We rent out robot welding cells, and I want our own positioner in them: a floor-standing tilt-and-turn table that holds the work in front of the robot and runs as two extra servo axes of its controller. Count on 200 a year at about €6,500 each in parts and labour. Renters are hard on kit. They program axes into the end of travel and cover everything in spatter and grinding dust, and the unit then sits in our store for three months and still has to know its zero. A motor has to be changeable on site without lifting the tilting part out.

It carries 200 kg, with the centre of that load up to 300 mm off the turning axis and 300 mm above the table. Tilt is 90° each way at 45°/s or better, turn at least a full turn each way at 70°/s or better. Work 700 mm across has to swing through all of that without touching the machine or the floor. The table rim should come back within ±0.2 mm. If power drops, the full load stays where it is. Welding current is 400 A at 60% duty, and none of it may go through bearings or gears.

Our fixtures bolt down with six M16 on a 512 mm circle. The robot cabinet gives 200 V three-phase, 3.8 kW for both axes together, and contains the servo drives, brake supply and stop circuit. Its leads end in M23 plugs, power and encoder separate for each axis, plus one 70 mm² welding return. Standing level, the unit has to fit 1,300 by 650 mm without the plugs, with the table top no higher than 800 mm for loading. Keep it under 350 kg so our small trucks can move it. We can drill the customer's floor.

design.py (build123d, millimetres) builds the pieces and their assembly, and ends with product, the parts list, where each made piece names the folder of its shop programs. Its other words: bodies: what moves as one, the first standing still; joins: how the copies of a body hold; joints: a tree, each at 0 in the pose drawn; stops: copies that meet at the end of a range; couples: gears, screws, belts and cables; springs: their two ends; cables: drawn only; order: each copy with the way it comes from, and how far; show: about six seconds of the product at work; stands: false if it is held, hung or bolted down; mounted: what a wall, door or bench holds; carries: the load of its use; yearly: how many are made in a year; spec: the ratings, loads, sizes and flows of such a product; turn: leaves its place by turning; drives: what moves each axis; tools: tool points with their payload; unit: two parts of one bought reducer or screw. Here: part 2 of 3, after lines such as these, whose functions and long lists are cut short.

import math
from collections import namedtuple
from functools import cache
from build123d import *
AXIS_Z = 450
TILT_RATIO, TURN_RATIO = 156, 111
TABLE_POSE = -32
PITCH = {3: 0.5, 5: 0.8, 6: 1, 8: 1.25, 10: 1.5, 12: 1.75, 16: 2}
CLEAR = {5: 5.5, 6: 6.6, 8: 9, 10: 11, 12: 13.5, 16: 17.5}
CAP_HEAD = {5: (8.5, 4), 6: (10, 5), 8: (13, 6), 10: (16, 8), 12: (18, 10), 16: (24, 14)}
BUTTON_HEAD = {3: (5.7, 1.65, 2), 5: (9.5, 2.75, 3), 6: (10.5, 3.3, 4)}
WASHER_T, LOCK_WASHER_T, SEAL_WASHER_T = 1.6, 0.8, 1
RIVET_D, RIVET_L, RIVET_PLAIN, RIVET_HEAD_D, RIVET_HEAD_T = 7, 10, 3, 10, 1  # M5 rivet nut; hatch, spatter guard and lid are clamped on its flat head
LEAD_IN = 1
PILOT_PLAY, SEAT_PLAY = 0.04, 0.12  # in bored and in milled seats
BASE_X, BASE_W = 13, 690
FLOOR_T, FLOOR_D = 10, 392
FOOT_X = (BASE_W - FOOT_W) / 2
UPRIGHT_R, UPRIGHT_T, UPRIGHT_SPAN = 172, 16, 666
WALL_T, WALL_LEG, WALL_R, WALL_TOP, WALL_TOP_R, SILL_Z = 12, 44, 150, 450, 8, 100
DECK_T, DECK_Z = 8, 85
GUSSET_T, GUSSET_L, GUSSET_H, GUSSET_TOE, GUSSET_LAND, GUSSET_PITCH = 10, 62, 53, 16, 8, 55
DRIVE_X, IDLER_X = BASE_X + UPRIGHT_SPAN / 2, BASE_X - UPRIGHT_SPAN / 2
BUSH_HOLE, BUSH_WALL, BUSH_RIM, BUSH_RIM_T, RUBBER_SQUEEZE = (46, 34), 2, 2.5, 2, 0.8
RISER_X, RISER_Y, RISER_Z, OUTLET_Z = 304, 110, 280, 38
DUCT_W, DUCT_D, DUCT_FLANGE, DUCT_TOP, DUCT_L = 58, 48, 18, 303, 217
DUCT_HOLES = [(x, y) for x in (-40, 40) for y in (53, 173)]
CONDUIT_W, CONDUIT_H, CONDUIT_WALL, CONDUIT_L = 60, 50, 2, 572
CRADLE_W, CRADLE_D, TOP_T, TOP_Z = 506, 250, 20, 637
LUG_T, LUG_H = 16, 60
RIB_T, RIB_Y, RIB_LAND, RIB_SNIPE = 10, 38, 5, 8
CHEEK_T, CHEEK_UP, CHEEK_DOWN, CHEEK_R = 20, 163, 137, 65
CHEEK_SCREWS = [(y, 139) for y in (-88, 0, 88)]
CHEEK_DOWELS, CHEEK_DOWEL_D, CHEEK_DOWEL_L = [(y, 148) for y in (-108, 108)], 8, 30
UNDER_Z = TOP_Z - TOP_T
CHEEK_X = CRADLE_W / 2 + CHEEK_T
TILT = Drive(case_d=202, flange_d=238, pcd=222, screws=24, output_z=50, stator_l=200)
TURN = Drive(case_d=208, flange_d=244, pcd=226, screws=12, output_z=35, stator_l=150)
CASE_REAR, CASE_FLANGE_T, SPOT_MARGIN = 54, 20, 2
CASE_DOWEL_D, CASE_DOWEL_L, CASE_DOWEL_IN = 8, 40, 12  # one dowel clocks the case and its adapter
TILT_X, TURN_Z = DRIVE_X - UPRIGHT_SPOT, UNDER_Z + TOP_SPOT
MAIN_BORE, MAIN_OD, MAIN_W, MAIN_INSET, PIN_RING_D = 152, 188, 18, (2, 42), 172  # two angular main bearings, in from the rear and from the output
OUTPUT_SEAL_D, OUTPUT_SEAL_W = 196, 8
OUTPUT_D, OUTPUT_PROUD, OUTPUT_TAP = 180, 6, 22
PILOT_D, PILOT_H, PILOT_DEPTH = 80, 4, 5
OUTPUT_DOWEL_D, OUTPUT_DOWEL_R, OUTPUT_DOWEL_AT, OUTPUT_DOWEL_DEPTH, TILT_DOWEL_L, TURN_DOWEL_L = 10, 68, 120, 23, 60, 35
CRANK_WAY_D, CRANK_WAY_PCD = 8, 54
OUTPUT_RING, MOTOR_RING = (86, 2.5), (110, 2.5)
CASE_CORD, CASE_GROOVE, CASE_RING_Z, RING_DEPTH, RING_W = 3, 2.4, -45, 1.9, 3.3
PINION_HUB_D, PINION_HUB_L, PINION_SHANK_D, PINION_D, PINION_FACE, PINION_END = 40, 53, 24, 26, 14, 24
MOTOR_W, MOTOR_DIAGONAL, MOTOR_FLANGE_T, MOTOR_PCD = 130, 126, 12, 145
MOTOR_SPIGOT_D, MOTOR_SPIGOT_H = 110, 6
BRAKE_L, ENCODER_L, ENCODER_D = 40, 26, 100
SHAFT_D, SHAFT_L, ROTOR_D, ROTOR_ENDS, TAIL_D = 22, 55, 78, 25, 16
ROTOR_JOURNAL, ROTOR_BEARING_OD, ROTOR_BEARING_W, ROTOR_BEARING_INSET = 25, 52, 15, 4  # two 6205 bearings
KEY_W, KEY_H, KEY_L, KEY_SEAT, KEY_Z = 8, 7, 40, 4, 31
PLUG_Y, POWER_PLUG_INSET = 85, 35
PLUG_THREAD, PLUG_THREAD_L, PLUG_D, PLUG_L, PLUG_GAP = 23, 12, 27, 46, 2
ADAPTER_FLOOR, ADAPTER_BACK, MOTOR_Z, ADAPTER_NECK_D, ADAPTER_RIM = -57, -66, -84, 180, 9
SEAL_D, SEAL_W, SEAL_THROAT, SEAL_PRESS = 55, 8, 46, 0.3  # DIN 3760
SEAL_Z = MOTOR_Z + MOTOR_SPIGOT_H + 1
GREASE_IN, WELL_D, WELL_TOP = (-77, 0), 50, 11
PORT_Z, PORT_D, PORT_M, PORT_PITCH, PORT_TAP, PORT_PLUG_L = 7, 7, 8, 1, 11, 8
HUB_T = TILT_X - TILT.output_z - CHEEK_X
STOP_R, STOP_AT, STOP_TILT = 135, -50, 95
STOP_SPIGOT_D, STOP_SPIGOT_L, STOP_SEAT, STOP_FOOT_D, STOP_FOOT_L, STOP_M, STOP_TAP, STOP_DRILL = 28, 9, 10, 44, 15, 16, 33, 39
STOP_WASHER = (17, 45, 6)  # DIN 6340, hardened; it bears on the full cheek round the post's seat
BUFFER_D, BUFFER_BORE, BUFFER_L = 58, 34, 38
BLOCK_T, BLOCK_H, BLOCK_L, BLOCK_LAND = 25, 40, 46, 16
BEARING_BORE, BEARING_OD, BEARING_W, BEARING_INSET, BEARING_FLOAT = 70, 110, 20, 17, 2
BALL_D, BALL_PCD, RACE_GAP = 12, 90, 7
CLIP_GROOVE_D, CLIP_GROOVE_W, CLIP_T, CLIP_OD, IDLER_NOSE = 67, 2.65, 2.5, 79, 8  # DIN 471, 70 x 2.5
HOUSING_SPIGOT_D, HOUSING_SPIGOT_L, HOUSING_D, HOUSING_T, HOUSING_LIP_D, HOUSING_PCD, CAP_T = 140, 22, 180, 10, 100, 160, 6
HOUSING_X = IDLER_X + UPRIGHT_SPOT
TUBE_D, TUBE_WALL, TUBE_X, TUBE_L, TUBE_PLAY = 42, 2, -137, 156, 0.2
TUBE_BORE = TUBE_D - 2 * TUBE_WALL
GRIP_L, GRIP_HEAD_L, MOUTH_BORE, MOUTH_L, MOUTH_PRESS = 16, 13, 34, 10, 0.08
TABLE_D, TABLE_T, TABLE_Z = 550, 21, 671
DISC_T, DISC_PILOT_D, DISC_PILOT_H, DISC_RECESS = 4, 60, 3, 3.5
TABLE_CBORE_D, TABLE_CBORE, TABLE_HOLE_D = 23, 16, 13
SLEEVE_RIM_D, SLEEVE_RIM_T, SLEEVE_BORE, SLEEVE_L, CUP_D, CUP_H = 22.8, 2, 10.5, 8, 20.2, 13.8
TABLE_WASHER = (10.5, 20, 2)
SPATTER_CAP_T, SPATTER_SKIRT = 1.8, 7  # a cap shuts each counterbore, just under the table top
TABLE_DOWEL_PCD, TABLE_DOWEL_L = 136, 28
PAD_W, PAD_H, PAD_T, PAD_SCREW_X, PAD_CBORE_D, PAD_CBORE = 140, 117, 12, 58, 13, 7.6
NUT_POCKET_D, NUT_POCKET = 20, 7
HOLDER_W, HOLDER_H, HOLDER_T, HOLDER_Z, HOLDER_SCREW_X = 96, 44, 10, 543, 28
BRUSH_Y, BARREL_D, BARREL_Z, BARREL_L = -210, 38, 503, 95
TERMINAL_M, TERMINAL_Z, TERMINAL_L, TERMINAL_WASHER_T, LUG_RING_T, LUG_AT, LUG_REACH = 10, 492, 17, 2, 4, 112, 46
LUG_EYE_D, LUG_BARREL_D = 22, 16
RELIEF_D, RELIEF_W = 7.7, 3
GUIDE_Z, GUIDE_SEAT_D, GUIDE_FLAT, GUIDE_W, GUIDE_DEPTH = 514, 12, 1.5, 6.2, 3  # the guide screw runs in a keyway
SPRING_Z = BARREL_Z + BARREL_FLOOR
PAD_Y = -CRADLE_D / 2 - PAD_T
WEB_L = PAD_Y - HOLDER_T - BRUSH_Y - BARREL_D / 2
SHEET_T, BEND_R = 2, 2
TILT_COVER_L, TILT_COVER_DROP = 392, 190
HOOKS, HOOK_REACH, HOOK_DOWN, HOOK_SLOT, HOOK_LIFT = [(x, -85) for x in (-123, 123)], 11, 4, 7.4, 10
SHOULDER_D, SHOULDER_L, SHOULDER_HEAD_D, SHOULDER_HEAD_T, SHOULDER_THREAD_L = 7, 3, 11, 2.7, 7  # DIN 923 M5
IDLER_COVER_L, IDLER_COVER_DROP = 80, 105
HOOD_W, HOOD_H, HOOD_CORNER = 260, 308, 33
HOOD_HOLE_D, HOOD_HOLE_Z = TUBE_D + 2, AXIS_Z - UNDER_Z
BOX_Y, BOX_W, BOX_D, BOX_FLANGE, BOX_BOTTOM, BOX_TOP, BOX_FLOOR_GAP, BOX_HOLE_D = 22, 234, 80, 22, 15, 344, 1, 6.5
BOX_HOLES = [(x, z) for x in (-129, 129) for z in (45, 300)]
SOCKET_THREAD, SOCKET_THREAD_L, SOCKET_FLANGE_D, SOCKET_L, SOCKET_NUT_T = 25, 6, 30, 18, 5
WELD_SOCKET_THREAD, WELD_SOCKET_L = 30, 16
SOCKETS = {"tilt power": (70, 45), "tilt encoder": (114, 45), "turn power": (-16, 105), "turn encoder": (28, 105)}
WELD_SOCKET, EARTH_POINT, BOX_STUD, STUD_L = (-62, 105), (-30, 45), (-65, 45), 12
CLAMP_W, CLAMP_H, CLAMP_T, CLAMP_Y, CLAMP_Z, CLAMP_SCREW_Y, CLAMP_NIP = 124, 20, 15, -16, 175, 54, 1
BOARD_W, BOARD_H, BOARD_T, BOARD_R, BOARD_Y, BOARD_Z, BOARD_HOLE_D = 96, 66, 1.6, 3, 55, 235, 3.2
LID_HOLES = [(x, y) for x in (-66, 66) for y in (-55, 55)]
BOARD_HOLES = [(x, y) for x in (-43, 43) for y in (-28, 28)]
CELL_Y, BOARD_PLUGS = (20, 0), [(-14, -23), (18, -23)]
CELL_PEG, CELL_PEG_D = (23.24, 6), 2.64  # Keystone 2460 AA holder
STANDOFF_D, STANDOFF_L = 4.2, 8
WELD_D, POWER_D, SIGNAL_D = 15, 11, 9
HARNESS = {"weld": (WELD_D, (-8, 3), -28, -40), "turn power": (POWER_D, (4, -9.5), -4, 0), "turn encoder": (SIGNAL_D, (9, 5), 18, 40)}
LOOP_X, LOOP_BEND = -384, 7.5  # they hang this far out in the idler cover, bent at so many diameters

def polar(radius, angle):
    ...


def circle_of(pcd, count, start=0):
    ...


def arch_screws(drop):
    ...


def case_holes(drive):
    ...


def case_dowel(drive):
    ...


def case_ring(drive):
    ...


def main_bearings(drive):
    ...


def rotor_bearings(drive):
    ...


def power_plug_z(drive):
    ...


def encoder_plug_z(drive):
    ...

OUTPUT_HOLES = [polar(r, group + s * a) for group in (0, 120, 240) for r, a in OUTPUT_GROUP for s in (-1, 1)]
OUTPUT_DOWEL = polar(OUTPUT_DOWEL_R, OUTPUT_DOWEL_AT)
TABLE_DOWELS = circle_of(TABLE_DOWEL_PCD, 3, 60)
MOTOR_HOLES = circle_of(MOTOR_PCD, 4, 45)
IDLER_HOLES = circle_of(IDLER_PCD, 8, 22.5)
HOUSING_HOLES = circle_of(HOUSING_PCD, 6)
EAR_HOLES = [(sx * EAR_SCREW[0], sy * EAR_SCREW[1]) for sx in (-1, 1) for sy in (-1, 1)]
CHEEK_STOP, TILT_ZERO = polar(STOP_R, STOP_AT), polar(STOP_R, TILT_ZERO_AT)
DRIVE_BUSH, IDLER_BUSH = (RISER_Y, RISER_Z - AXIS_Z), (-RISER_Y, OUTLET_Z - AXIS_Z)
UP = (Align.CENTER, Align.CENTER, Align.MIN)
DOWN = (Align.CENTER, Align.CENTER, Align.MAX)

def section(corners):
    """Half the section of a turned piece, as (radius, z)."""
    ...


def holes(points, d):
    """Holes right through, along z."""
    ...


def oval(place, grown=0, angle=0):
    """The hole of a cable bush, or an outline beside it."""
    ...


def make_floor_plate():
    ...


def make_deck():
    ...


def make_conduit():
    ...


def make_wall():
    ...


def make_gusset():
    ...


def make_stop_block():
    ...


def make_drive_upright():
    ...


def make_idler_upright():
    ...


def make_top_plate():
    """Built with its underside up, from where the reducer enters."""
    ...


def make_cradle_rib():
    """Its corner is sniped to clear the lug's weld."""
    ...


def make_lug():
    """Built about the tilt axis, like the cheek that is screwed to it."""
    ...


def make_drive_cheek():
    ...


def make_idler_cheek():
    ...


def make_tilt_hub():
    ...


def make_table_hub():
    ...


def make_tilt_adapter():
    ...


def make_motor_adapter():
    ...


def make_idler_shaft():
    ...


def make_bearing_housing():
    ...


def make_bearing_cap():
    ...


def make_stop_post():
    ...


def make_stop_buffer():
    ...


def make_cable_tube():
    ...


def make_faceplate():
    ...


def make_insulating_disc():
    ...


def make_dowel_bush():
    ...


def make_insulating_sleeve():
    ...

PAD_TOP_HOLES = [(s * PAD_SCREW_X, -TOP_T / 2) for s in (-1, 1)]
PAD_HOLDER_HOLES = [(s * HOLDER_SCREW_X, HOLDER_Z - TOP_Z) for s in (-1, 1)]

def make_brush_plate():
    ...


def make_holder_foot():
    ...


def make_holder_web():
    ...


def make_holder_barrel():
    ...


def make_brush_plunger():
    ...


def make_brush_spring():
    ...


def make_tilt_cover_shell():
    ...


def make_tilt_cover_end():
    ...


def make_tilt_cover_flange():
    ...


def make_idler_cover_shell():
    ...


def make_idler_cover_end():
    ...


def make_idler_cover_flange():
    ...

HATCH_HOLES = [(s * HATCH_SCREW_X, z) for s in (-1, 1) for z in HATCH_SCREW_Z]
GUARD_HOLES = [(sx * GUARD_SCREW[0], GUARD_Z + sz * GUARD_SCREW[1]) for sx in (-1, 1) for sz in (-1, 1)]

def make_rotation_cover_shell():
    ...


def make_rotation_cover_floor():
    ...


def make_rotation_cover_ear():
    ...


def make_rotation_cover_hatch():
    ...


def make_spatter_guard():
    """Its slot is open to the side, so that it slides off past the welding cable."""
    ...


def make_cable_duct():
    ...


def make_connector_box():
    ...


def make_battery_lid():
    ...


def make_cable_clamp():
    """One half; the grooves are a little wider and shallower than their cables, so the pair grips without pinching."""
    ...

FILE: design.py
def make_battery_board():
    with BuildPart() as board:
        with BuildSketch():
            RectangleRounded(BOARD_W, BOARD_H, BOARD_R)
        extrude(amount=BOARD_T)
        holes(BOARD_HOLES, BOARD_HOLE_D)
        holes([(-s * CELL_PEG[0], y + s * CELL_PEG[1]) for y in CELL_Y for s in (-1, 1)], CELL_PEG_D)
    return board.part


# Bought: the reducer's case with its pin ring, its carrier with cranks and discs, and its input pinion
def reducer_case(drive):
    r, groove, flange, nose = (drive.case_d - PILOT_PLAY) / 2, drive.case_d / 2 - CASE_GROOVE, drive.flange_d / 2, drive.output_z - OUTPUT_PROUD
    rear, front, seal = main_bearings(drive)[0] + MAIN_W, main_bearings(drive)[1], nose - OUTPUT_SEAL_W
    with BuildPart() as case:
        revolve(section([
            (MAIN_OD / 2, -CASE_REAR), (r, -CASE_REAR, LEAD_IN), (r, CASE_RING_Z - 2), (groove, CASE_RING_Z - 2), (groove, CASE_RING_Z + 2), (r, CASE_RING_Z + 2),
            (r, -CASE_FLANGE_T), (flange, -CASE_FLANGE_T), (flange, 0), (r, 0), (r, nose, LEAD_IN), (OUTPUT_SEAL_D / 2, nose),
            (OUTPUT_SEAL_D / 2, seal), (MAIN_OD / 2, seal), (MAIN_OD / 2, front), (PIN_RING_D / 2, front), (PIN_RING_D / 2, rear), (MAIN_OD / 2, rear),
        ]), Axis.Z)
        holes(case_holes(drive), CLEAR[10])
        holes([case_dowel(drive)], CASE_DOWEL_D)
    return case.part


def reducer_output(drive):
    r, top, groove, hub_end = OUTPUT_D / 2, drive.output_z, OUTPUT_RING[0] / 2, SEAL_Z + PINION_HUB_L + 2
    journal, discs, shoulder = MAIN_BORE / 2 - 0.05, PIN_RING_D / 2 - 0.5, MAIN_BORE / 2 + 5
    rear, front = [(z - 0.05, z + MAIN_W + 0.05) for z in main_bearings(drive)]
    with BuildPart() as output:
        revolve(section([
            (PINION_HUB_D / 2 + 1.5, -CASE_REAR), (shoulder, -CASE_REAR), (shoulder, rear[0]), (journal, rear[0]), (journal, rear[1] + 1), (discs, rear[1] + 1),
            (discs, front[0] - 1), (journal, front[0] - 1), (journal, front[1]), (shoulder, front[1]), (shoulder, front[1] + 1), (r, front[1] + 1), (r, top, LEAD_IN),
            (groove + RING_W, top), (groove + RING_W, top - RING_DEPTH), (groove, top - RING_DEPTH), (groove, top),
            (PILOT_D / 2, top, 0.5), (PILOT_D / 2, top - PILOT_DEPTH), (PINION_D / 2 + 0.25, top - PILOT_DEPTH),
            (PINION_D / 2 + 0.25, hub_end), (PINION_HUB_D / 2 + 1.5, hub_end),
        ]), Axis.Z)
        holes(circle_of(CRANK_WAY_PCD, 3, 60), CRANK_WAY_D)
        with Locations(*[(x, y, top) for x, y in OUTPUT_HOLES]):
            Hole(10 / 2, OUTPUT_TAP)
        with Locations((*OUTPUT_DOWEL, top)):
            Hole(OUTPUT_DOWEL_D / 2, OUTPUT_DOWEL_DEPTH)
    return output.part


def make_reducer_pinion():
    shaft_end, hub_end = MOTOR_Z + SHAFT_L, SEAL_Z + PINION_HUB_L
    with BuildPart() as pinion:
        revolve(section([
            (SHAFT_D / 2 + 0.01, SEAL_Z, 0.5), (PINION_HUB_D / 2, SEAL_Z), (PINION_HUB_D / 2, hub_end, 2), (PINION_SHANK_D / 2, hub_end),
            (PINION_SHANK_D / 2, PINION_END - PINION_FACE), (PINION_D / 2, PINION_END - PINION_FACE), (PINION_D / 2, PINION_END, LEAD_IN),
            (CLEAR[6] / 2, PINION_END), (CLEAR[6] / 2, shaft_end), (SHAFT_D / 2 + 0.01, shaft_end),
        ]), Axis.Z)
        with Locations((0, 0, SEAL_Z)):
            Box(SHAFT_D / 2 + KEY_H - KEY_SEAT + 0.3, KEY_W + 0.02, shaft_end - SEAL_Z, align=(Align.MIN, Align.CENTER, Align.MIN), mode=Mode.SUBTRACT)
    return pinion.part


# Bought: the servo motor's stator, brake, encoder and rotor
def motor_outline():
    with BuildSketch() as outline:
        Rectangle(MOTOR_W, MOTOR_W)
        Rectangle(MOTOR_DIAGONAL, MOTOR_DIAGONAL, rotation=45, mode=Mode.INTERSECT)
    return outline.sketch


def angled_socket(z, foot):
    """An M23 socket that stands on the motor's side and looks along -x."""
    with Locations((0, foot, z)):
        Box(24, PLUG_Y + 13 - foot, 26, align=(Align.MIN, Align.MIN, Align.CENTER))
    with Locations(Location((0, PLUG_Y, z), (0, -90, 0))):
        Cylinder(PLUG_THREAD / 2, PLUG_THREAD_L, align=UP)


def motor_stator(drive):
    with BuildPart() as stator:
        extrude(motor_outline(), drive.stator_l, dir=(0, 0, -1))
        with BuildSketch():
            RectangleRounded(MOTOR_W, MOTOR_W, 14)
        extrude(amount=-MOTOR_FLANGE_T)
        Cylinder((MOTOR_SPIGOT_D - PILOT_PLAY) / 2, MOTOR_SPIGOT_H, align=UP)
        chamfer(stator.edges().group_by(Axis.Z)[-1], 0.5)
        with Locations((0, 0, 1 - ROTOR_ENDS)):
            Cylinder(ROTOR_D / 2 + 0.8, drive.stator_l - 2 * ROTOR_ENDS + 2, align=DOWN, mode=Mode.SUBTRACT)
        with Locations(*[(0, 0, z) for z in rotor_bearings(drive)]):
            Cylinder(ROTOR_BEARING_OD / 2, ROTOR_BEARING_W, align=UP, mode=Mode.SUBTRACT)
        holes([(0, 0)], ROTOR_JOURNAL + 1)
        holes(MOTOR_HOLES, CLEAR[8])
        angled_socket(power_plug_z(drive), MOTOR_W / 2)
    return stator.part


def motor_brake(drive):
    with BuildPart() as brake:
        extrude(Pos(0, 0, -drive.stator_l) * motor_outline(), BRAKE_L, dir=(0, 0, -1))
        chamfer(brake.edges().group_by(Axis.Z)[0], 3)
        holes([(0, 0)], TAIL_D + 0.1)
    return brake.part


def motor_encoder(drive):
    with BuildPart() as encoder:
        with Locations((0, 0, -drive.stator_l - BRAKE_L)):
            Cylinder(ENCODER_D / 2, ENCODER_L, align=DOWN)
            Cylinder(TAIL_D / 2 + 0.5, ENCODER_L / 2 + 1, align=DOWN, mode=Mode.SUBTRACT)
        angled_socket(encoder_plug_z(drive), ENCODER_D / 2 - 10)
    return encoder.part


def motor_rotor(drive):
    r, journal, back, tail = SHAFT_D / 2, ROTOR_JOURNAL / 2 - 0.03, -drive.stator_l, encoder_plug_z(drive)
    with BuildPart() as rotor:
        revolve(section([
            (0, tail), (TAIL_D / 2, tail), (TAIL_D / 2, back + 1), (journal, back + 1), (journal, back + ROTOR_ENDS), (ROTOR_D / 2, back + ROTOR_ENDS),
            (ROTOR_D / 2, -ROTOR_ENDS), (journal, -ROTOR_ENDS), (journal, 0), (r, 0), (r, SHAFT_L, 0.5), (3, SHAFT_L), (3, SHAFT_L - 16), (0, SHAFT_L - 16),
        ]), Axis.Z)
        with BuildSketch(Plane.YZ.offset(r - KEY_SEAT)):
            with Locations((0, KEY_Z)):
                SlotOverall(KEY_L, KEY_W, rotation=90)
        extrude(amount=KEY_H, mode=Mode.SUBTRACT)
    return rotor.part


def make_key():
    with BuildPart() as key:
        with BuildSketch(Plane.YZ):
            SlotOverall(KEY_L, KEY_W, rotation=90)
        extrude(amount=KEY_H)
    return key.part


# Bought: small parts
def turned(corners):
    with BuildPart() as piece:
        revolve(section(corners), Axis.Z)
    return piece.part


def ring(bore, outside, length):
    with BuildPart() as piece:
        Cylinder(outside / 2, length, align=UP)
        Hole(bore / 2)
    return piece.part


def bearing_ring(bore, outside, width):
    # Balls, cage and seals are left out
    return turned([(bore / 2, 0, 1), (outside / 2, 0, 1), (outside / 2, width, 1), (bore / 2, width, 1)])


def make_bearing_inner_ring():
    plain = bearing_ring(BEARING_BORE, BALL_PCD - RACE_GAP, BEARING_W)
    with BuildPart() as inner:
        add(plain)
        with Locations((0, 0, BEARING_W / 2)):
            Torus(BALL_PCD / 2, BALL_D / 2 + 0.05, mode=Mode.SUBTRACT)
    return inner.part


def make_bearing_outer_ring():
    plain = bearing_ring(BALL_PCD + RACE_GAP, BEARING_OD, BEARING_W)
    with BuildPart() as outer:
        add(plain)
        with Locations((0, 0, BEARING_W / 2)):
            Torus(BALL_PCD / 2, BALL_D / 2)
    return outer.part


def o_ring(bore, cord):
    with BuildPart() as piece:
        Torus((bore + cord) / 2, cord / 2)
    return piece.part


def dowel(d, length):
    return turned([(0, 0), (d / 2, 0, d / 10), (d / 2, length, d / 10), (0, length)])


def cap_screw(d, length):
    head, key = CAP_HEAD[d]
    with BuildPart() as screw:
        revolve(section([(0, -length), (d / 2, -length, 0.6), (d / 2, 0), (head / 2, 0), (head / 2, d, d / 10), (0, d)]), Axis.Z)
        with BuildSketch(Plane.XY.offset(d)):
            RegularPolygon(key / 2, 6, major_radius=False)
        extrude(amount=-0.55 * d, mode=Mode.SUBTRACT)
    return screw.part


def button_screw(d, length):
    head, height, key = BUTTON_HEAD[d]
    with BuildPart() as screw:
        with BuildSketch(Plane.XZ):
            with BuildLine():
                Polyline((0.2 * head, height), (0, height), (0, -length), (d / 2, -length), (d / 2, 0), (head / 2, 0), (head / 2, 0.15 * height))
                RadiusArc((head / 2, 0.15 * height), (0.2 * head, height), -0.6 * head)
            make_face()
        revolve(axis=Axis.Z)
        with BuildSketch(Plane.XY.offset(height)):
            RegularPolygon(key / 2, 6, major_radius=False)
        extrude(amount=-0.6 * height, mode=Mode.SUBTRACT)
    return screw.part


def nut(d, flats, height):
    with BuildPart() as piece:
        with BuildSketch():
            RegularPolygon(flats / 2, 6, major_radius=False)
        extrude(amount=height)
        Hole(d / 2)
    return piece.part


def lip_seal(shaft, outside, width):
    lip, rim = shaft / 2, outside / 2
    return turned([(lip + 1, 0), (rim, 0), (rim, width, 0.5), (rim - 1.5, width), (rim - 1.5, 1.5), (lip + 2.5, 1.5), (lip + 2, width - 1), (lip + 0.8, width - 1), (lip - 0.2, width - 2.5)])


def make_circlip():
    with BuildPart() as clip:
        with BuildSketch():
            Circle(CLIP_OD / 2)
            Circle(CLIP_GROOVE_D / 2, mode=Mode.SUBTRACT)
            Rectangle(6, CLIP_OD, align=(Align.CENTER, Align.MIN), mode=Mode.SUBTRACT)
        extrude(amount=CLIP_T)
    return clip.part


def make_grease_nipple():
    with BuildPart() as nipple:
        revolve(section([(1, -6), (4, -6), (4, 3), (2.4, 3), (2.4, 6), (3.25, 7.5), (3.25, 9), (2, 10.5), (1, 10.5)]), Axis.Z)
        add(nut(8, 9, 3))
    return nipple.part


def make_grease_plug():
    # The thread's taper is left off
    with BuildPart() as plug:
        Cylinder(PORT_M / 2, PORT_PLUG_L, align=DOWN)
        with BuildSketch():
            RegularPolygon(2, 6, major_radius=False)
        extrude(amount=-PORT_PLUG_L / 2, mode=Mode.SUBTRACT)
    return plug.part


def make_hook_screw():
    top = SHOULDER_L + SHOULDER_HEAD_T
    with BuildPart() as screw:
        revolve(section([
            (0, -SHOULDER_THREAD_L), (2.5, -SHOULDER_THREAD_L, 0.5), (2.5, 0), (SHOULDER_D / 2, 0), (SHOULDER_D / 2, SHOULDER_L),
            (SHOULDER_HEAD_D / 2, SHOULDER_L), (SHOULDER_HEAD_D / 2, top, 0.5), (0, top),
        ]), Axis.Z)
        with Locations((0, 0, top)):
            Box(SHOULDER_HEAD_D, 1.2, SHOULDER_HEAD_T / 2, align=DOWN, mode=Mode.SUBTRACT)
    return screw.part


def make_spatter_cap():
    """Built on the top of its screw's head; the skirt goes down inside the insulating cup."""
    head, rim = (CAP_HEAD[10][0] - RUBBER_SQUEEZE / 2) / 2, (TABLE_CBORE_D + RUBBER_SQUEEZE / 2) / 2
    return turned([(0, 0), (head, 0), (head, -SPATTER_SKIRT, 0.5), (CUP_D / 2, -SPATTER_SKIRT, 0.5), (CUP_D / 2, 0), (rim, 0, 0.3), (rim, SPATTER_CAP_T), (0, SPATTER_CAP_T)])


def make_cable_bush():
    with BuildPart() as bush:
        extrude(oval((0, 0), RUBBER_SQUEEZE / 2), -UPRIGHT_T)
        extrude(oval((0, 0), BUSH_RIM), BUSH_RIM_T)
        extrude(oval((0, 0), -BUSH_WALL), UPRIGHT_T, both=True, mode=Mode.SUBTRACT)
    return bush.part


def make_tube_bush():
    # Its slit is left out
    r = (TUBE_BORE + MOUTH_PRESS) / 2
    return turned([(MOUTH_BORE / 2, -MOUTH_L, 0.5), (r, -MOUTH_L, 0.8), (r, 0), (TUBE_D / 2, 0), (TUBE_D / 2, BUSH_RIM_T), (MOUTH_BORE / 2, BUSH_RIM_T, 1)])


def make_rivet_nut():
    # Drawn without the bulge that setting raises behind the sheet
    r, head = RIVET_D / 2, RIVET_HEAD_D / 2
    return turned([(2.5, -RIVET_L), (r, -RIVET_L, 0.3), (r, 0), (head, 0), (head, RIVET_HEAD_T), (2.8, RIVET_HEAD_T), (2.8, -RIVET_PLAIN), (2.5, -RIVET_PLAIN)])


def make_cable_grip():
    with BuildPart() as grip:
        Cylinder((TUBE_BORE + RUBBER_SQUEEZE) / 2, GRIP_L, align=UP)
        Cylinder(HOOD_HOLE_D / 2, GRIP_HEAD_L, align=DOWN)
        for d, (y, z), *_ in HARNESS.values():
            holes([(-y, z)], d - CLAMP_NIP / 2)
    return grip.part


def make_motor_plug():
    r, deep = PLUG_D / 2, PLUG_THREAD_L - PLUG_GAP
    return turned([(PLUG_THREAD / 2, 0), (r, 0, 0.5), (r, 16), (r - 2, 16), (r - 2, PLUG_L - 10), (r - 4, PLUG_L - 10), (r - 4, PLUG_L, 1), (0, PLUG_L), (0, deep), (PLUG_THREAD / 2, deep)])


def make_panel_socket():
    r, flange = SOCKET_THREAD / 2, SOCKET_FLANGE_D / 2
    with BuildPart() as socket:
        revolve(section([
            (0, -SOCKET_L), (10, -SOCKET_L, 1), (10, -SHEET_T - 4), (flange, -SHEET_T - 4), (flange, -SHEET_T), (r, -SHEET_T), (r, SOCKET_THREAD_L, 0.5),
            (PLUG_THREAD / 2, SOCKET_THREAD_L), (PLUG_THREAD / 2, 20, 0.5), (9.5, 20), (9.5, 6), (0, 6),
        ]), Axis.Z)
        with Locations((0, 9.5, 6)):
            Box(2.5, 3, 13, align=UP)  # coding key
        with Locations((0, 0, 6)):
            with PolarLocations(5, 8):
                Cylinder(0.8, 9, align=UP)
    return socket.part


def make_weld_socket():
    r = WELD_SOCKET_THREAD / 2
    return turned([(0, -WELD_SOCKET_L - 4), (8, -WELD_SOCKET_L - 4), (8, -WELD_SOCKET_L), (r, -WELD_SOCKET_L, 1), (r, 0), (20, 0), (20, 10, 2), (6.5, 10, 1), (6.5, -12), (0, -12)])


def cable_lug(bore, eye, thickness, barrel, reach):
    """A crimp lug whose barrel lies along x, flush with the eye's underside."""
    with BuildPart() as lug:
        Cylinder(eye / 2, thickness, align=UP)
        Box(reach / 2 + 1, 0.8 * barrel, thickness, align=(Align.MIN, Align.CENTER, Align.MIN))
        with Locations(Location((reach / 2, 0, barrel / 2), (0, 90, 0))):
            Cylinder(barrel / 2, reach / 2, align=UP)
        Hole(bore / 2)
    return lug.part


# Places
def facing(way, x, y=0, z=AXIS_Z):
    """A frame whose z looks along +x (way 1) or -x (way -1), with y up."""
    return Plane((x, y, z), x_dir=(0, way, 0), z_dir=(way, 0, 0)).location


def front(x, y, z):
    """A frame whose z looks along -y, with y up."""
    return Location((x, y, z), (90, 0, 0))


def stop_block(way):
    """Its face lies where the buffer arrives, at one end of the tilt."""
    angle = STOP_AT + way * STOP_TILT
    centre, ahead = Vector(DRIVE_X - UPRIGHT_T, 0, AXIS_Z) + Vector(0, *polar(STOP_R, angle)), Vector(0, *polar(way, angle + 90))
    return Plane(centre, x_dir=ahead, z_dir=ahead.cross(Vector(-1, 0, 0))).location * Pos(BUFFER_D / 2, 0, -BLOCK_T / 2)


FLIP = Rot(180, 0, 0)
TILT_DRIVE = Plane((TILT_X, 0, AXIS_Z), x_dir=(0, 0, 1), z_dir=(-1, 0, 0)).location
TURN_DRIVE, HOOD = Location((0, 0, TURN_Z)), Location((0, 0, UNDER_Z))
DRIVES = [(TILT_DRIVE, TILT), (TURN_DRIVE, TURN)]
MOTORS = TILT_MOTOR, TURN_MOTOR = [place * Pos(0, 0, MOTOR_Z) for place, _ in DRIVES]
HUBS = TILT_HUB, TABLE_HUB = TILT_DRIVE * Pos(0, 0, TILT.output_z), TURN_DRIVE * Location((0, 0, TURN.output_z), (0, 0, TABLE_POSE))
TABLE = Location((0, 0, TABLE_Z), (0, 0, TABLE_POSE))
DRIVE_FACE, IDLER_FACE, HOUSING = facing(1, DRIVE_X), facing(-1, IDLER_X), facing(-1, HOUSING_X)
CHEEKS = [facing(s, s * CRADLE_W / 2) for s in (1, -1)]
STOP = CHEEKS[0] * Pos(*CHEEK_STOP, CHEEK_T)
DUCT = facing(-1, DRIVE_X - UPRIGHT_T, RISER_Y, DUCT_TOP) * Rot(0, 0, 180)
BOX = facing(-1, IDLER_X, BOX_Y, 0)
PANEL_X, CLAMP_X = IDLER_X - BOX_D, IDLER_X - CLAMP_T
LID = facing(-1, PANEL_X - RIVET_HEAD_T, BOARD_Y, BOARD_Z)
BOARD = facing(1, PANEL_X - RIVET_HEAD_T - SHEET_T + STANDOFF_L, BOARD_Y, BOARD_Z)
WELD_LUG = Pos(0, BRUSH_Y, TERMINAL_Z - TERMINAL_WASHER_T) * Rot(0, 0, LUG_AT) * FLIP
EARTH_LUG = facing(-1, IDLER_X, *EARTH_POINT) * Rot(0, 0, 90)
BOX_LUG = facing(1, PANEL_X + SHEET_T, *BOX_STUD) * Rot(0, 0, 90)

if __name__ == "__main__":
    wall, gusset, block, lug, rib, ear = make_wall(), make_gusset(), make_stop_block(), make_lug(), make_cradle_rib(), make_rotation_cover_ear()
    sleeve, dowel_bush, spatter_cap, clamp = make_insulating_sleeve(), make_dowel_bush(), make_spatter_cap(), make_cable_clamp()
    pinion, grease_plug, hook_screw = make_reducer_pinion(), make_grease_plug(), make_hook_screw()
    main_bearing, rotor_bearing = bearing_ring(MAIN_BORE, MAIN_OD, MAIN_W), bearing_ring(ROTOR_JOURNAL, ROTOR_BEARING_OD, ROTOR_BEARING_W)
    seal, output_seal = lip_seal(PINION_HUB_D, SEAL_D + SEAL_PRESS, SEAL_W), lip_seal(OUTPUT_D, OUTPUT_SEAL_D, OUTPUT_SEAL_W)
    key, nipple, plug, bush, socket = make_key(), make_grease_nipple(), make_motor_plug(), make_cable_bush(), make_panel_socket()
    rivet_nut, seal_washer6, standoff = make_rivet_nut(), ring(6.7, 11, SEAL_WASHER_T), ring(3, STANDOFF_D, STANDOFF_L)
    output_ring, motor_ring = o_ring(*OUTPUT_RING), o_ring(*MOTOR_RING)
    cheek_dowel, clock_dowel = dowel(CHEEK_DOWEL_D, CHEEK_DOWEL_L), dowel(CASE_DOWEL_D, CASE_DOWEL_L)
    table_dowel = dowel(OUTPUT_DOWEL_D, TABLE_DOWEL_L)
    washer6, washer8, washer10 = ring(6.4, 12, WASHER_T), ring(8.4, 16, WASHER_T), ring(*TABLE_WASHER)
    holder_nut, socket_nut = nut(8, 13, 6.8), nut(SOCKET_THREAD, 30, SOCKET_NUT_T)
    m5x12, m5x40, m6x16, m6x30, m6x65 = cap_screw(5, 12), cap_screw(5, 40), cap_screw(6, 16), cap_screw(6, 30), cap_screw(6, 65)
    m8x12, m8x25, m8x30 = cap_screw(8, 12), cap_screw(8, 25), cap_screw(8, 30)
    m10x45, m10x60, m10x80, m12x45 = cap_screw(10, 45), cap_screw(10, 60), cap_screw(10, 80), cap_screw(12, 45)
    button3, button5, button6 = button_screw(3, 6), button_screw(5, 12), button_screw(6, 12)
    cups = [TABLE * Pos(x, y, TABLE_T - TABLE_CBORE) for x, y in OUTPUT_HOLES]
    ribs = [Plane((s * (CRADLE_W / 2 - LUG_T), y + s * RIB_T / 2, UNDER_Z), x_dir=(-s, 0, 0), z_dir=(0, -s, 0)).location for s in (1, -1) for y in (-RIB_Y, RIB_Y)]
    ears = [HOOD * Rot(0, 0, a) * side for a in (0, 180) for side in (Pos(0, 0, -SHEET_T), FLIP)]
    bushes = [IDLER_FACE * Pos(*IDLER_BUSH), Location((RISER_X, RISER_Y, DECK_Z), (0, 0, 90)), DRIVE_FACE * Pos(*DRIVE_BUSH, -UPRIGHT_T) * FLIP]
    hood_back = Plane((0, CRADLE_D / 2, UNDER_Z), x_dir=(-1, 0, 0), z_dir=(0, 1, 0)).location
    hood_front = front(0, -CRADLE_D / 2, UNDER_Z)
    pad, holder = front(0, -CRADLE_D / 2, TOP_Z), front(0, PAD_Y, HOLDER_Z)
    gussets = [Plane((BASE_X + x + dx - s * GUSSET_T / 2, s * (UPRIGHT_R + WALL_T), FLOOR_T), x_dir=(0, s, 0), z_dir=(s, 0, 0)).location
               for s in (-1, 1) for x in (-FOOT_X, FOOT_X) for dx in (-GUSSET_PITCH / 2, GUSSET_PITCH / 2)]

    assembly = Compound(children=[
        Pos(BASE_X, 0, 0) * make_floor_plate(),  # Floor plate-1
        facing(1, DRIVE_X - UPRIGHT_T) * make_drive_upright(),  # Drive upright-1
        facing(-1, IDLER_X + UPRIGHT_T) * make_idler_upright(),  # Idler upright-1
        Pos(BASE_X, 0, DECK_Z - DECK_T) * make_deck(),  # Deck-1
        *[front(BASE_X, y, FLOOR_T) * wall for y in (-UPRIGHT_R, UPRIGHT_R + WALL_T)],  # Wall
        *[place * gusset for place in gussets],  # Gusset
        facing(1, IDLER_X + UPRIGHT_T, RISER_Y, FLOOR_T + CONDUIT_H / 2) * make_conduit(),  # Conduit-1
        *[stop_block(way) * block for way in (-1, 1)],  # Stop block
        *[place * bush for place in bushes],  # Cable bush
        DUCT * make_cable_duct(),  # Cable duct-1
        *[DUCT * Pos(x, y, SHEET_T) * m5x12 for x, y in DUCT_HOLES],  # Duct screw
        STOP * make_stop_post(),  # Stop post-1
        STOP * Pos(0, 0, STOP_FOOT_L) * make_stop_buffer(),  # Stop buffer-1
        STOP * Pos(0, 0, -CHEEK_T) * FLIP * ring(*STOP_WASHER),  # Stop washer-1
        STOP * Pos(0, 0, -CHEEK_T - STOP_WASHER[2]) * FLIP * cap_screw(STOP_M, 45),  # Stop screw-1
        Pos(0, 0, TOP_Z) * FLIP * make_top_plate(),  # Top plate-1
        *[cheek * Pos(0, 0, -LUG_T) * lug for cheek in CHEEKS],  # Lug
        *[place * rib for place in ribs],  # Cradle rib
        CHEEKS[0] * make_drive_cheek(),  # Drive cheek-1
        CHEEKS[1] * make_idler_cheek(),  # Idler cheek-1
        *[cheek * Pos(x, y, CHEEK_T) * m12x45 for cheek in CHEEKS for x, y in CHEEK_SCREWS],  # Cheek screw
        *[cheek * Pos(x, y, 2 - LUG_T) * cheek_dowel for cheek in CHEEKS for x, y in CHEEK_DOWELS],  # Cheek dowel
        TILT_DRIVE * reducer_case(TILT),  # Tilt reducer case-1
        TILT_DRIVE * reducer_output(TILT),  # Tilt reducer output-1
        TILT_DRIVE * pinion,  # Tilt reducer pinion-1
        *[TILT_DRIVE * Pos(0, 0, z) * main_bearing for z in main_bearings(TILT)],  # Tilt reducer bearing
        TILT_HUB * Pos(0, 0, -OUTPUT_PROUD) * FLIP * output_seal,  # Tilt reducer seal-1
        TURN_DRIVE * reducer_case(TURN),  # Turn reducer case-1
        TURN_DRIVE * Rot(0, 0, TABLE_POSE) * reducer_output(TURN),  # Turn reducer output-1
        TURN_DRIVE * pinion,  # Turn reducer pinion-1
        *[TURN_DRIVE * Pos(0, 0, z) * main_bearing for z in main_bearings(TURN)],  # Turn reducer bearing

        TABLE_HUB * Pos(0, 0, -OUTPUT_PROUD) * FLIP * output_seal,  # Turn reducer seal-1
        TILT_DRIVE * Pos(0, 0, CASE_RING_Z) * o_ring(*case_ring(TILT)),  # Tilt case O-ring-1
        TURN_DRIVE * Pos(0, 0, CASE_RING_Z) * o_ring(*case_ring(TURN)),  # Case O-ring-1
        *[hub * Pos(0, 0, -RING_DEPTH / 2) * output_ring for hub in HUBS],  # Output O-ring
        *[motor * Pos(0, 0, RING_DEPTH / 2) * motor_ring for motor in MOTORS],  # Motor O-ring
        TILT_DRIVE * make_tilt_adapter(),  # Tilt adapter-1
        TURN_DRIVE * make_motor_adapter(),  # Motor adapter-1
        *[place * Pos(0, 0, SEAL_Z) * seal for place, _ in DRIVES],  # Lip seal
        *[motor * Pos(*GREASE_IN) * FLIP * nipple for motor in MOTORS],  # Grease nipple
        *[hub * Location((OUTPUT_D / 2 - LEAD_IN / 2, 0, PORT_Z), (0, 90, 0)) * grease_plug for hub in HUBS],  # Grease plug
        *[place * Pos(*case_dowel(drive), CASE_DOWEL_IN - CASE_DOWEL_L) * clock_dowel for place, drive in DRIVES],  # Case dowel
        *[place * Pos(x, y, ADAPTER_BACK) * FLIP * m10x80 for place, drive in DRIVES for x, y in case_holes(drive)],  # Case screw
        TILT_MOTOR * motor_stator(TILT),  # Tilt motor stator-1
        TILT_MOTOR * motor_brake(TILT),  # Tilt motor brake-1
        TILT_MOTOR * motor_encoder(TILT),  # Tilt motor encoder-1
        TILT_MOTOR * motor_rotor(TILT),  # Tilt motor rotor-1
        *[TILT_MOTOR * Pos(0, 0, z) * rotor_bearing for z in rotor_bearings(TILT)],  # Tilt motor bearing
        TURN_MOTOR * motor_stator(TURN),  # Motor stator-1
        TURN_MOTOR * motor_brake(TURN),  # Motor brake-1
        TURN_MOTOR * motor_encoder(TURN),  # Motor encoder-1
        TURN_MOTOR * motor_rotor(TURN),  # Motor rotor-1
        *[TURN_MOTOR * Pos(0, 0, z) * rotor_bearing for z in rotor_bearings(TURN)],  # Motor bearing
        *[motor * Pos(SHAFT_D / 2 - KEY_SEAT, 0, KEY_Z) * key for motor in MOTORS],  # Key
        *[place * Pos(0, 0, PINION_END) * seal_washer6 for place, _ in DRIVES],  # Draw bolt washer
        *[place * Pos(0, 0, PINION_END + SEAL_WASHER_T) * m6x65 for place, _ in DRIVES],  # Draw bolt
        *[motor * Pos(x, y, -MOTOR_FLANGE_T) * FLIP * m8x25 for motor in MOTORS for x, y in MOTOR_HOLES],  # Motor screw
        *[place * Location((-PLUG_GAP, PLUG_Y, MOTOR_Z + power_plug_z(drive)), (0, -90, 0)) * plug for place, drive in DRIVES],  # Power plug
        *[place * Location((-PLUG_GAP, PLUG_Y, MOTOR_Z + encoder_plug_z(drive)), (0, -90, 0)) * plug for place, drive in DRIVES],  # Encoder plug
        TILT_HUB * make_tilt_hub(),  # Tilt hub-1
        TILT_HUB * Pos(*OUTPUT_DOWEL, 1 - OUTPUT_DOWEL_DEPTH) * dowel(OUTPUT_DOWEL_D, TILT_DOWEL_L),  # Hub dowel-1
        *[TILT_HUB * Pos(x, y, HUB_T + CHEEK_T) * m10x60 for x, y in OUTPUT_HOLES],  # Hub screw
        facing(-1, -CHEEK_X) * make_idler_shaft(),  # Idler shaft-1
        *[CHEEKS[1] * Pos(x, y) * FLIP * m6x30 for x, y in IDLER_HOLES],  # Idler screw
        HOUSING * make_bearing_housing(),  # Bearing housing-1
        HOUSING * Pos(0, 0, -BEARING_INSET) * make_bearing_inner_ring(),  # Bearing inner ring-1
        HOUSING * Pos(0, 0, -BEARING_INSET) * make_bearing_outer_ring(),  # Bearing outer ring-1
        HOUSING * Pos(0, 0, BEARING_W - BEARING_INSET) * make_circlip(),  # Circlip-1
        HOUSING * Pos(0, 0, HOUSING_T) * make_bearing_cap(),  # Bearing cap-1
        *[HOUSING * Pos(x, y, HOUSING_T + CAP_T) * m8x30 for x, y in HOUSING_HOLES],  # Housing screw
        facing(-1, TUBE_X) * make_cable_tube(),  # Cable tube-1
        facing(-1, TUBE_X - TUBE_L) * make_tube_bush(),  # Tube bush-1
        facing(-1, TUBE_X) * make_cable_grip(),  # Cable grip-1
        TABLE_HUB * make_table_hub(),  # Table hub-1
        TABLE_HUB * Pos(*OUTPUT_DOWEL, 1 - OUTPUT_DOWEL_DEPTH) * dowel(OUTPUT_DOWEL_D, TURN_DOWEL_L),  # Table hub dowel-1
        *[TABLE_HUB * Pos(x, y, 1) * table_dowel for x, y in TABLE_DOWELS],  # Table dowel
        TABLE * Pos(0, 0, -DISC_T) * make_insulating_disc(),  # Insulating disc-1
        *[TABLE * Pos(x, y, -DISC_T) * dowel_bush for x, y in TABLE_DOWELS],  # Dowel bush
        TABLE * make_faceplate(),  # Faceplate-1
        *[cup * sleeve for cup in cups],  # Insulating sleeve
        *[cup * Pos(0, 0, SLEEVE_RIM_T) * washer10 for cup in cups],  # Table washer
        *[cup * Pos(0, 0, SLEEVE_RIM_T + TABLE_WASHER[2]) * m10x45 for cup in cups],  # Table screw
        *[cup * Pos(0, 0, SLEEVE_RIM_T + TABLE_WASHER[2] + 10) * spatter_cap for cup in cups],  # Spatter cap
        pad * make_brush_plate(),  # Brush plate-1
        *[pad * Pos(x, y, PAD_T - PAD_CBORE) * washer6 for x, y in PAD_TOP_HOLES],  # Brush plate washer
        *[pad * Pos(x, y, PAD_T - PAD_CBORE + WASHER_T) * m6x16 for x, y in PAD_TOP_HOLES],  # Brush plate screw
        holder * make_holder_foot(),  # Holder foot-1
        facing(1, -HOLDER_T / 2, PAD_Y - HOLDER_T - WEB_L / 2, HOLDER_Z) * make_holder_web(),  # Holder web-1
        Pos(0, BRUSH_Y, BARREL_Z) * make_holder_barrel(),  # Holder barrel-1
        *[pad * Pos(x, y, z) * washer8 for z in (PAD_T + HOLDER_T, NUT_POCKET - WASHER_T) for x, y in PAD_HOLDER_HOLES],  # Holder washer
        *[pad * Pos(x, y, PAD_T + HOLDER_T + WASHER_T) * m8x25 for x, y in PAD_HOLDER_HOLES],  # Holder screw
        *[pad * Pos(x, y, NUT_POCKET - WASHER_T) * FLIP * holder_nut for x, y in PAD_HOLDER_HOLES],  # Holder nut
        Pos(0, BRUSH_Y, SPRING_Z) * make_brush_spring(),  # Brush spring-1
        Pos(0, BRUSH_Y, TERMINAL_Z) * make_brush_plunger(),  # Brush plunger-1
        front(0, BRUSH_Y - BARREL_D / 2 + GUIDE_FLAT, GUIDE_Z) * button6,  # Guide screw-1
        Pos(0, BRUSH_Y, TERMINAL_Z - TERMINAL_WASHER_T) * ring(10.5, 20, TERMINAL_WASHER_T),  # Terminal washer-1
        WELD_LUG * cable_lug(10.5, LUG_EYE_D, LUG_RING_T, LUG_BARREL_D, LUG_REACH),  # Weld lug-1
        WELD_LUG * Pos(0, 0, LUG_RING_T) * Rot(0, 0, 30) * nut(TERMINAL_M, 16, 8.4),  # Terminal nut-1
        *[DRIVE_FACE * Pos(x, y) * hook_screw for x, y in HOOKS],  # Hook screw
        DRIVE_FACE * make_tilt_cover_shell(),  # Tilt cover shell-1
        DRIVE_FACE * make_tilt_cover_end(),  # Tilt cover end-1
        DRIVE_FACE * make_tilt_cover_flange(),  # Tilt cover flange-1
        *[DRIVE_FACE * Pos(x, y, SHEET_T) * m5x12 for x, y in arch_screws(TILT_COVER_DROP)],  # Cover screw
        IDLER_FACE * make_idler_cover_shell(),  # Idler cover shell-1
        IDLER_FACE * make_idler_cover_end(),  # Idler cover end-1
        IDLER_FACE * make_idler_cover_flange(),  # Idler cover flange-1
        *[IDLER_FACE * Pos(x, y, SHEET_T) * m5x12 for x, y in arch_screws(IDLER_COVER_DROP)],  # Cover screw
        HOOD * make_rotation_cover_shell(),  # Rotation cover shell-1
        HOOD * Pos(0, 0, -HOOD_H) * make_rotation_cover_floor(),  # Rotation cover floor-1
        *[place * ear for place in ears],  # Rotation cover ear
        *[HOOD * Pos(x, y, -SHEET_T) * FLIP * button6 for x, y in EAR_HOLES],  # Ear screw
        *[hood_back * Pos(x, y) * rivet_nut for x, y in HATCH_HOLES],  # Rivet nut
        hood_back * Pos(0, 0, RIVET_HEAD_T) * make_rotation_cover_hatch(),  # Rotation cover hatch-1
        *[hood_back * Pos(x, y, RIVET_HEAD_T + SHEET_T) * button5 for x, y in HATCH_HOLES],  # Hatch screw
        facing(-1, IDLER_X, CLAMP_Y, CLAMP_Z) * clamp,  # Cable clamp-1
        facing(-1, IDLER_X - 2 * CLAMP_T, CLAMP_Y, CLAMP_Z) * FLIP * clamp,  # Cable clamp-2
        *[facing(-1, IDLER_X - 2 * CLAMP_T, CLAMP_Y + s * CLAMP_SCREW_Y, CLAMP_Z) * m5x40 for s in (-1, 1)],  # Clamp screw
        EARTH_LUG * cable_lug(8.4, 14, 1, 6, 26),  # Earth lug-1
        EARTH_LUG * Pos(0, 0, 1) * ring(8.4, 15, LOCK_WASHER_T),  # Earth lock washer-1
        EARTH_LUG * Pos(0, 0, 1 + LOCK_WASHER_T) * m8x12,  # Earth screw-1
        BOX * make_connector_box(),  # Connector box-1
        *[BOX * Pos(x, y, SHEET_T) * m5x12 for x, y in BOX_HOLES],  # Box screw
        *[facing(-1, PANEL_X, *SOCKETS[name]) * socket for name in ("tilt power", "turn power")],  # Power socket
        *[facing(-1, PANEL_X, *SOCKETS[name]) * socket for name in ("tilt encoder", "turn encoder")],  # Encoder socket
        *[facing(-1, PANEL_X, y, z) * socket_nut for y, z in SOCKETS.values()],  # Socket nut
        facing(-1, PANEL_X, *WELD_SOCKET) * make_weld_socket(),  # Weld socket-1
        facing(1, PANEL_X + SHEET_T, *WELD_SOCKET) * nut(WELD_SOCKET_THREAD, 36, 7),  # Weld socket nut-1
        BOX_LUG * Pos(0, 0, -SHEET_T) * dowel(5, STUD_L),  # Earth stud-1
        BOX_LUG * cable_lug(5.3, 10, 1, 4, 20),  # Box earth lug-1
        BOX_LUG * Pos(0, 0, 1) * ring(5.3, 10, LOCK_WASHER_T),  # Box earth lock washer-1
        BOX_LUG * Pos(0, 0, 1 + LOCK_WASHER_T) * nut(5, 8, 4.7),  # Box earth nut-1
        *[LID * Pos(x, y, -RIVET_HEAD_T) * rivet_nut for x, y in LID_HOLES],  # Rivet nut
        LID * make_battery_lid(),  # Battery lid-1
        *[LID * Pos(x, y, SHEET_T) * button5 for x, y in LID_HOLES],  # Lid screw
        *[BOARD * Pos(x, y, -STANDOFF_L) * standoff for x, y in BOARD_HOLES],  # Standoff
        BOARD * make_battery_board(),  # Battery board-1
        *[BOARD * Pos(x, y, BOARD_T) * button3 for x, y in BOARD_HOLES],  # Board screw
        *[hood_front * Pos(x, y) * rivet_nut for x, y in GUARD_HOLES],  # Rivet nut
        hood_front * Pos(0, 0, RIVET_HEAD_T) * make_spatter_guard(),  # Spatter guard-1
        *[hood_front * Pos(x, y, RIVET_HEAD_T + SHEET_T) * button5 for x, y in GUARD_HOLES],  # Guard screw
    ])

X, Y, Z = [1, 0, 0], [0, 1, 0], [0, 0, 1]
BACK_X, BACK_Y, BACK_Z = [-1, 0, 0], [0, -1, 0], [0, 0, -1]
BLUE, RED, YELLOW, BLACK = "#1a4690 paint", "#b0301f paint", "#e9a626 paint", "black paint"
S235, C45, DC01, LAMINATE = "mild steel S235", "steel C45", "steel DC01", "phenolic laminate"
MOTOR = "AC servo motor 130 flange, 200 V {} kW 1500 rpm {} Nm, thermal protector, 24 V 20 Nm spring brake, multi-turn absolute encoder"
REDUCER = "cycloidal reducer of the {} class, {}:1, {} Nm, with main bearings and input pinion"
BEARING = "ball bearing 6014-2RS, 70 x 110 x 20"


def copies(name, first, last=None):
    return [f"{name}-{i}" for i in (range(first, last + 1) if last else range(1, first + 1))]


def made(name, material, finish, **more):
    return {name: {"folder": name.lower().replace(" ", "_"), "material": material, "finish": finish, **more}}


def screw(name, size, finish="blackened steel"):
    return {name: {"bought": size, "finish": finish}}


def thread(male, d, pitch, start, end):
    return {"male": male, "d": d, "pitch": pitch, "from": list(start), "to": list(end)}


def bought(name, what, material, finish, grams, *threads, **more):
    return {name: {"bought": what, "material": material, "finish": finish, "grams": grams, **({"threads": list(threads)} if threads else {}), **more}}


def reducer(axis, drive, what, case_grams, output_grams):
    taps = [thread(False, 10, PITCH[10], (x, y, drive.output_z), (x, y, drive.output_z - OUTPUT_TAP)) for x, y in OUTPUT_HOLES]
    return {**bought(f"{axis} reducer case", what, "steel", "blackened steel", case_grams), **bought(f"{axis} reducer output", what, "steel", "steel", output_grams, *taps),
            **bought(f"{axis} reducer bearing", what, "steel", "steel", 820), **bought(f"{axis} reducer seal", what, "rubber NBR", "black rubber", 60),
            **bought(f"{axis} reducer pinion", what, "steel", "steel", 520)}


def reducer_unit(axis):
    return [f"{axis} reducer case-1", f"{axis} reducer output-1", *copies(f"{axis} reducer bearing", 2), f"{axis} reducer seal-1"]


def plug_thread(z):
    return thread(True, PLUG_THREAD, 1, (-PLUG_THREAD_L, PLUG_Y, z), (0, PLUG_Y, z))


def servo(name, drive, what, stator_grams, rotor_grams):
    return {**bought(f"{name} stator", what, "steel", BLACK, stator_grams, plug_thread(power_plug_z(drive))), **bought(f"{name} bearing", what, "steel", "steel", 128),
            **bought(f"{name} brake", what, "steel", BLACK, 1800), **bought(f"{name} encoder", what, "aluminium", "dark grey paint", 350, plug_thread(encoder_plug_z(drive))),
            **bought(f"{name} rotor", what, "steel", "steel", rotor_grams, thread(False, 6, 1, (0, 0, SHAFT_L), (0, 0, SHAFT_L - 16)))}


def put(what, way=None, travel=None):
    step = {"put": [what] if isinstance(what, str) else what}
    return {**step, "from": way, "travel": travel} if way else step


def adapter_steps(n, name, out, screws):
    """An adapter with its seals, fitted over its reducer; out points from the reducer to the motor."""
    return [
        {"group": name, "steps": [put(f"{name}-1"), put(f"Lip seal-{n}", out, 30), put(f"Motor O-ring-{n}", out, 20), put(f"Grease nipple-{n}", out, 30)]},
        put(f"@{name}", out, 50), put(screws, out, 120),
    ]


def motor_steps(n, name, axis, drive, out, side, way_in):
    """A motor with its pinion, eased into mesh and plugged in."""
    inward = [-v for v in out]
    return [
        {"group": name, "steps": [
            put([*[f"{name} {part}-1" for part in ("stator", "brake", "encoder", "rotor")], *copies(f"{name} bearing", 2)]), put(f"Key-{n}", side, 30),
            put(f"{axis} reducer pinion-1", inward, 70), put(f"Draw bolt washer-{n}", inward, 10), put(f"Draw bolt-{n}", inward, 80)]},
        {"put": [f"@{name}"], "path": way_in},
        put(copies("Motor screw", 4 * n - 3, 4 * n), out, drive.stator_l + BRAKE_L + 40),
        put([f"Power plug-{n}", f"Encoder plug-{n}"], [-v for v in side], 30),
    ]


def cover_group(name, way):
    return {"group": name, "steps": [put(f"{name} shell-1"), put(f"{name} end-1", way, 400), put(f"{name} flange-1", [-v for v in way], 20)]}


def socket_step(copy, name):
    y, z = SOCKETS[name]
    return {"put": [copy], "path": [[24, 0, 0], [0, 0, 25], [0, BOARD_Y - y, BOARD_Z - z - 25], [-80, 0, 0]]}


def point(body, x, y, z, way):
    return [body, [x, y, z], list(way)]


def tilt_cable(name, d, plug_z, lane, finish):
    """From the plug down the tilt cover, through the drive upright, down the duct and through the conduit to its socket."""
    x, y, top, bend = TILT_X - MOTOR_Z - plug_z, RISER_Y + lane, AXIS_Z - PLUG_GAP - PLUG_L, 3 * POWER_D
    return {"d": d, "finish": finish, "through": [point("base", *p) for p in (
        (x, PLUG_Y, top, BACK_Z), (x - top + RISER_Z, y, RISER_Z, BACK_X), (RISER_X + bend, y, RISER_Z, BACK_X),
        (RISER_X, y, RISER_Z - bend, BACK_Z), (RISER_X, y, OUTLET_Z + bend, BACK_Z), (RISER_X - bend, y, OUTLET_Z, BACK_X),
        (IDLER_X, y, OUTLET_Z, BACK_X), (PANEL_X + SOCKET_L, *SOCKETS[name], BACK_X))]}


def cradle_cable(name, start, socket, end_x, finish):
    """Held only by the grip and the clamp: between them it lies loose in the idler tube and hangs in a wide bend in the idler cover."""
    d, (y, z), loop_y, lane = HARNESS[name]
    loop, bend = LOOP_BEND * d, CLAMP_X - end_x
    return {"d": d, "finish": finish, "through": [
        *start, point("cradle", TUBE_X + GRIP_HEAD_L, y, AXIS_Z + z, BACK_X), point("cradle", LOOP_X + loop, y, AXIS_Z + z, BACK_X),
        point("base", LOOP_X, loop_y, AXIS_Z + z - loop, BACK_Z),
        point("base", CLAMP_X, CLAMP_Y + lane, CLAMP_Z + CLAMP_H / 2, BACK_Z), point("base", CLAMP_X, CLAMP_Y + lane, socket[1] + bend, BACK_Z),
        point("base", end_x, *socket, BACK_X)]}


def battery_lead(plug, socket, turn_y):
    """Up in a loop, long enough to take the lid off with the board plugged in, and down to an encoder socket."""
    x, y, top = PANEL_X + 36, BOARD_Y + plug[0], BOARD_Z + 15
    return {"d": 3, "finish": "red rubber", "through": [point("base", *p) for p in (
        (*at(BOARD, *plug, BOARD_T), X), (x, y, top - 10, Z), (x, (y + turn_y) / 2, top + (turn_y - y) / 2, Y), (x, turn_y, top, BACK_Z),
        (x, turn_y, socket[1] + 30, BACK_Z), (PANEL_X + SOCKET_L, socket[0] + 7, socket[1] + 3, BACK_X))]}


def earth_lead(*way):
    return {"d": 3.5, "finish": "#9bb52c rubber", "through": [point("base", *p) for p in ((*at(EARTH_LUG, 26, 0, 3), Z), *way)]}


def at(place, x, y, z):
    return list((place * Pos(x, y, z)).position)


PLUG_END, TURN_MOTOR_Z = -PLUG_GAP - PLUG_L, TURN_Z + MOTOR_Z
TILT_CASE_SCREWS, TURN_CASE_SCREWS = copies("Case screw", TILT.screws), copies("Case screw", TILT.screws + 1, TILT.screws + TURN.screws)
LUG_WAY = (*polar(1, LUG_AT), 0)
WELDS = [
    *[["Floor plate-1", c] for c in ("Drive upright-1", "Idler upright-1", "Conduit-1", *copies("Wall", 2), *copies("Gusset", 8))],
    *[["Drive upright-1", c] for c in copies("Stop block", 2)],
    *[[a, b] for a in ("Deck-1", *copies("Wall", 2)) for b in ("Drive upright-1", "Idler upright-1")],
    *[["Deck-1", c] for c in copies("Wall", 2)],
    *[[f"Wall-{1 + i // 4}", f"Gusset-{i + 1}"] for i in range(8)],
    *[["Top plate-1", c] for c in (*copies("Lug", 2), *copies("Cradle rib", 4))],
    *[[f"Lug-{1 + i // 2}", f"Cradle rib-{i + 1}"] for i in range(4)],
    ["Holder foot-1", "Holder web-1"], ["Holder web-1", "Holder barrel-1"],
    *[[f"{cover} cover shell-1", f"{cover} cover {part}-1"] for cover in ("Tilt", "Idler") for part in ("end", "flange")],
    *[["Rotation cover shell-1", c] for c in ("Rotation cover floor-1", *copies("Rotation cover ear", 4))],
]
# The dowels are m6 in H7 holes, driven in with retaining compound; stud and standoffs are self-clinching
PRESSED = [
    *[[f"Cheek dowel-{i + 1}", f"Lug-{1 + i // 2}"] for i in range(4)],
    ["Hub dowel-1", "Tilt reducer output-1"], ["Table hub dowel-1", "Turn reducer output-1"], *[[c, "Table hub-1"] for c in copies("Table dowel", 3)],
    ["Case dowel-1", "Drive upright-1"], ["Case dowel-2", "Top plate-1"], ["Stop buffer-1", "Stop post-1"],
    *[[c, "Faceplate-1"] for c in copies("Spatter cap", 12)],
    ["Bearing inner ring-1", "Idler shaft-1"], ["Cable grip-1", "Cable tube-1"], ["Tube bush-1", "Cable tube-1"],
    ["Lip seal-1", "Tilt adapter-1"], ["Lip seal-2", "Motor adapter-1"],
    ["Cable bush-1", "Idler upright-1"], ["Cable bush-2", "Deck-1"], ["Cable bush-3", "Drive upright-1"],
    *[[c, "Battery lid-1"] for c in copies("Standoff", 4)], ["Earth stud-1", "Connector box-1"],
]

product = {
    "name": "Two-axis servo welding positioner, 200 kg",
    "yearly": 200,
    "pieces": {
        **{k: v for name in ("Floor plate", "Drive upright", "Idler upright", "Deck", "Wall", "Gusset", "Conduit", "Stop block") for k, v in made(name, S235, BLUE).items()},
        **{k: v for name in ("Top plate", "Lug", "Cradle rib", "Drive cheek", "Idler cheek") for k, v in made(name, S235, RED).items()},
        **{k: v for name in ("Holder foot", "Holder web", "Holder barrel") for k, v in made(name, S235, BLACK).items()},
        **{k: v for name in ("Idler shaft", "Bearing housing", "Bearing cap", "Stop post") for k, v in made(name, C45, "blackened steel").items()},
        **{k: v for cover in ("Tilt", "Idler") for part in ("shell", "end", "flange") for k, v in made(f"{cover} cover {part}", DC01, YELLOW).items()},
        **{k: v for part in ("shell", "floor", "ear", "hatch") for k, v in made(f"Rotation cover {part}", DC01, YELLOW).items()},
        **made("Connector box", DC01, BLUE),
        **made("Battery lid", DC01, BLUE),
        **made("Cable duct", DC01, BLUE),
        **made("Tilt adapter", "ductile iron", "dark grey steel"),
        **made("Motor adapter", "ductile iron", "dark grey steel"),
        **made("Tilt hub", C45, "steel"),
        **made("Table hub", C45, "steel"),
        **made("Stop buffer", "TPU", "black rubber"),  # 95 Shore A
        **made("Faceplate", S235, "steel"),
        **made("Cable tube", "aluminium 6063-T6", "black"),
        **made("Insulating disc", LAMINATE, "#6b4a22 plastic"),
        **made("Insulating sleeve", LAMINATE, "black plastic"),
        **made("Dowel bush", LAMINATE, "#6b4a22 plastic"),
        **made("Brush plate", LAMINATE, "black plastic"),
        **made("Spatter guard", LAMINATE, "black plastic"),
        **made("Brush plunger", "brass C360", "brass", threads=[thread(True, TERMINAL_M, PITCH[TERMINAL_M], (0, 0, -TERMINAL_L), (0, 0, -RELIEF_W))]),
        **made("Brush spring", "spring steel", "steel"),
        **made("Cable clamp", "acetal (POM)", "black plastic"),
        **made("Battery board", "FR4", "green plastic"),
        **reducer("Tilt", TILT, REDUCER.format("RV-160N", TILT_RATIO, 1600), 6400, 13500),
        **reducer("Turn", TURN, REDUCER.format("RV-110E", TURN_RATIO, 1078), 5900, 9800),
        **servo("Tilt motor", TILT, MOTOR.format(2.3, 15), 7400, 4600),
        **servo("Motor", TURN, MOTOR.format(1.5, 9.55), 5350, 2850),
        **bought("Key", "parallel key DIN 6885 A 8 x 7 x 40", "steel", "steel", 17),
        **bought("Hub dowel", f"hardened dowel pin ISO 8734 {OUTPUT_DOWEL_D} m6 x {TILT_DOWEL_L}", "steel", "steel", 37),
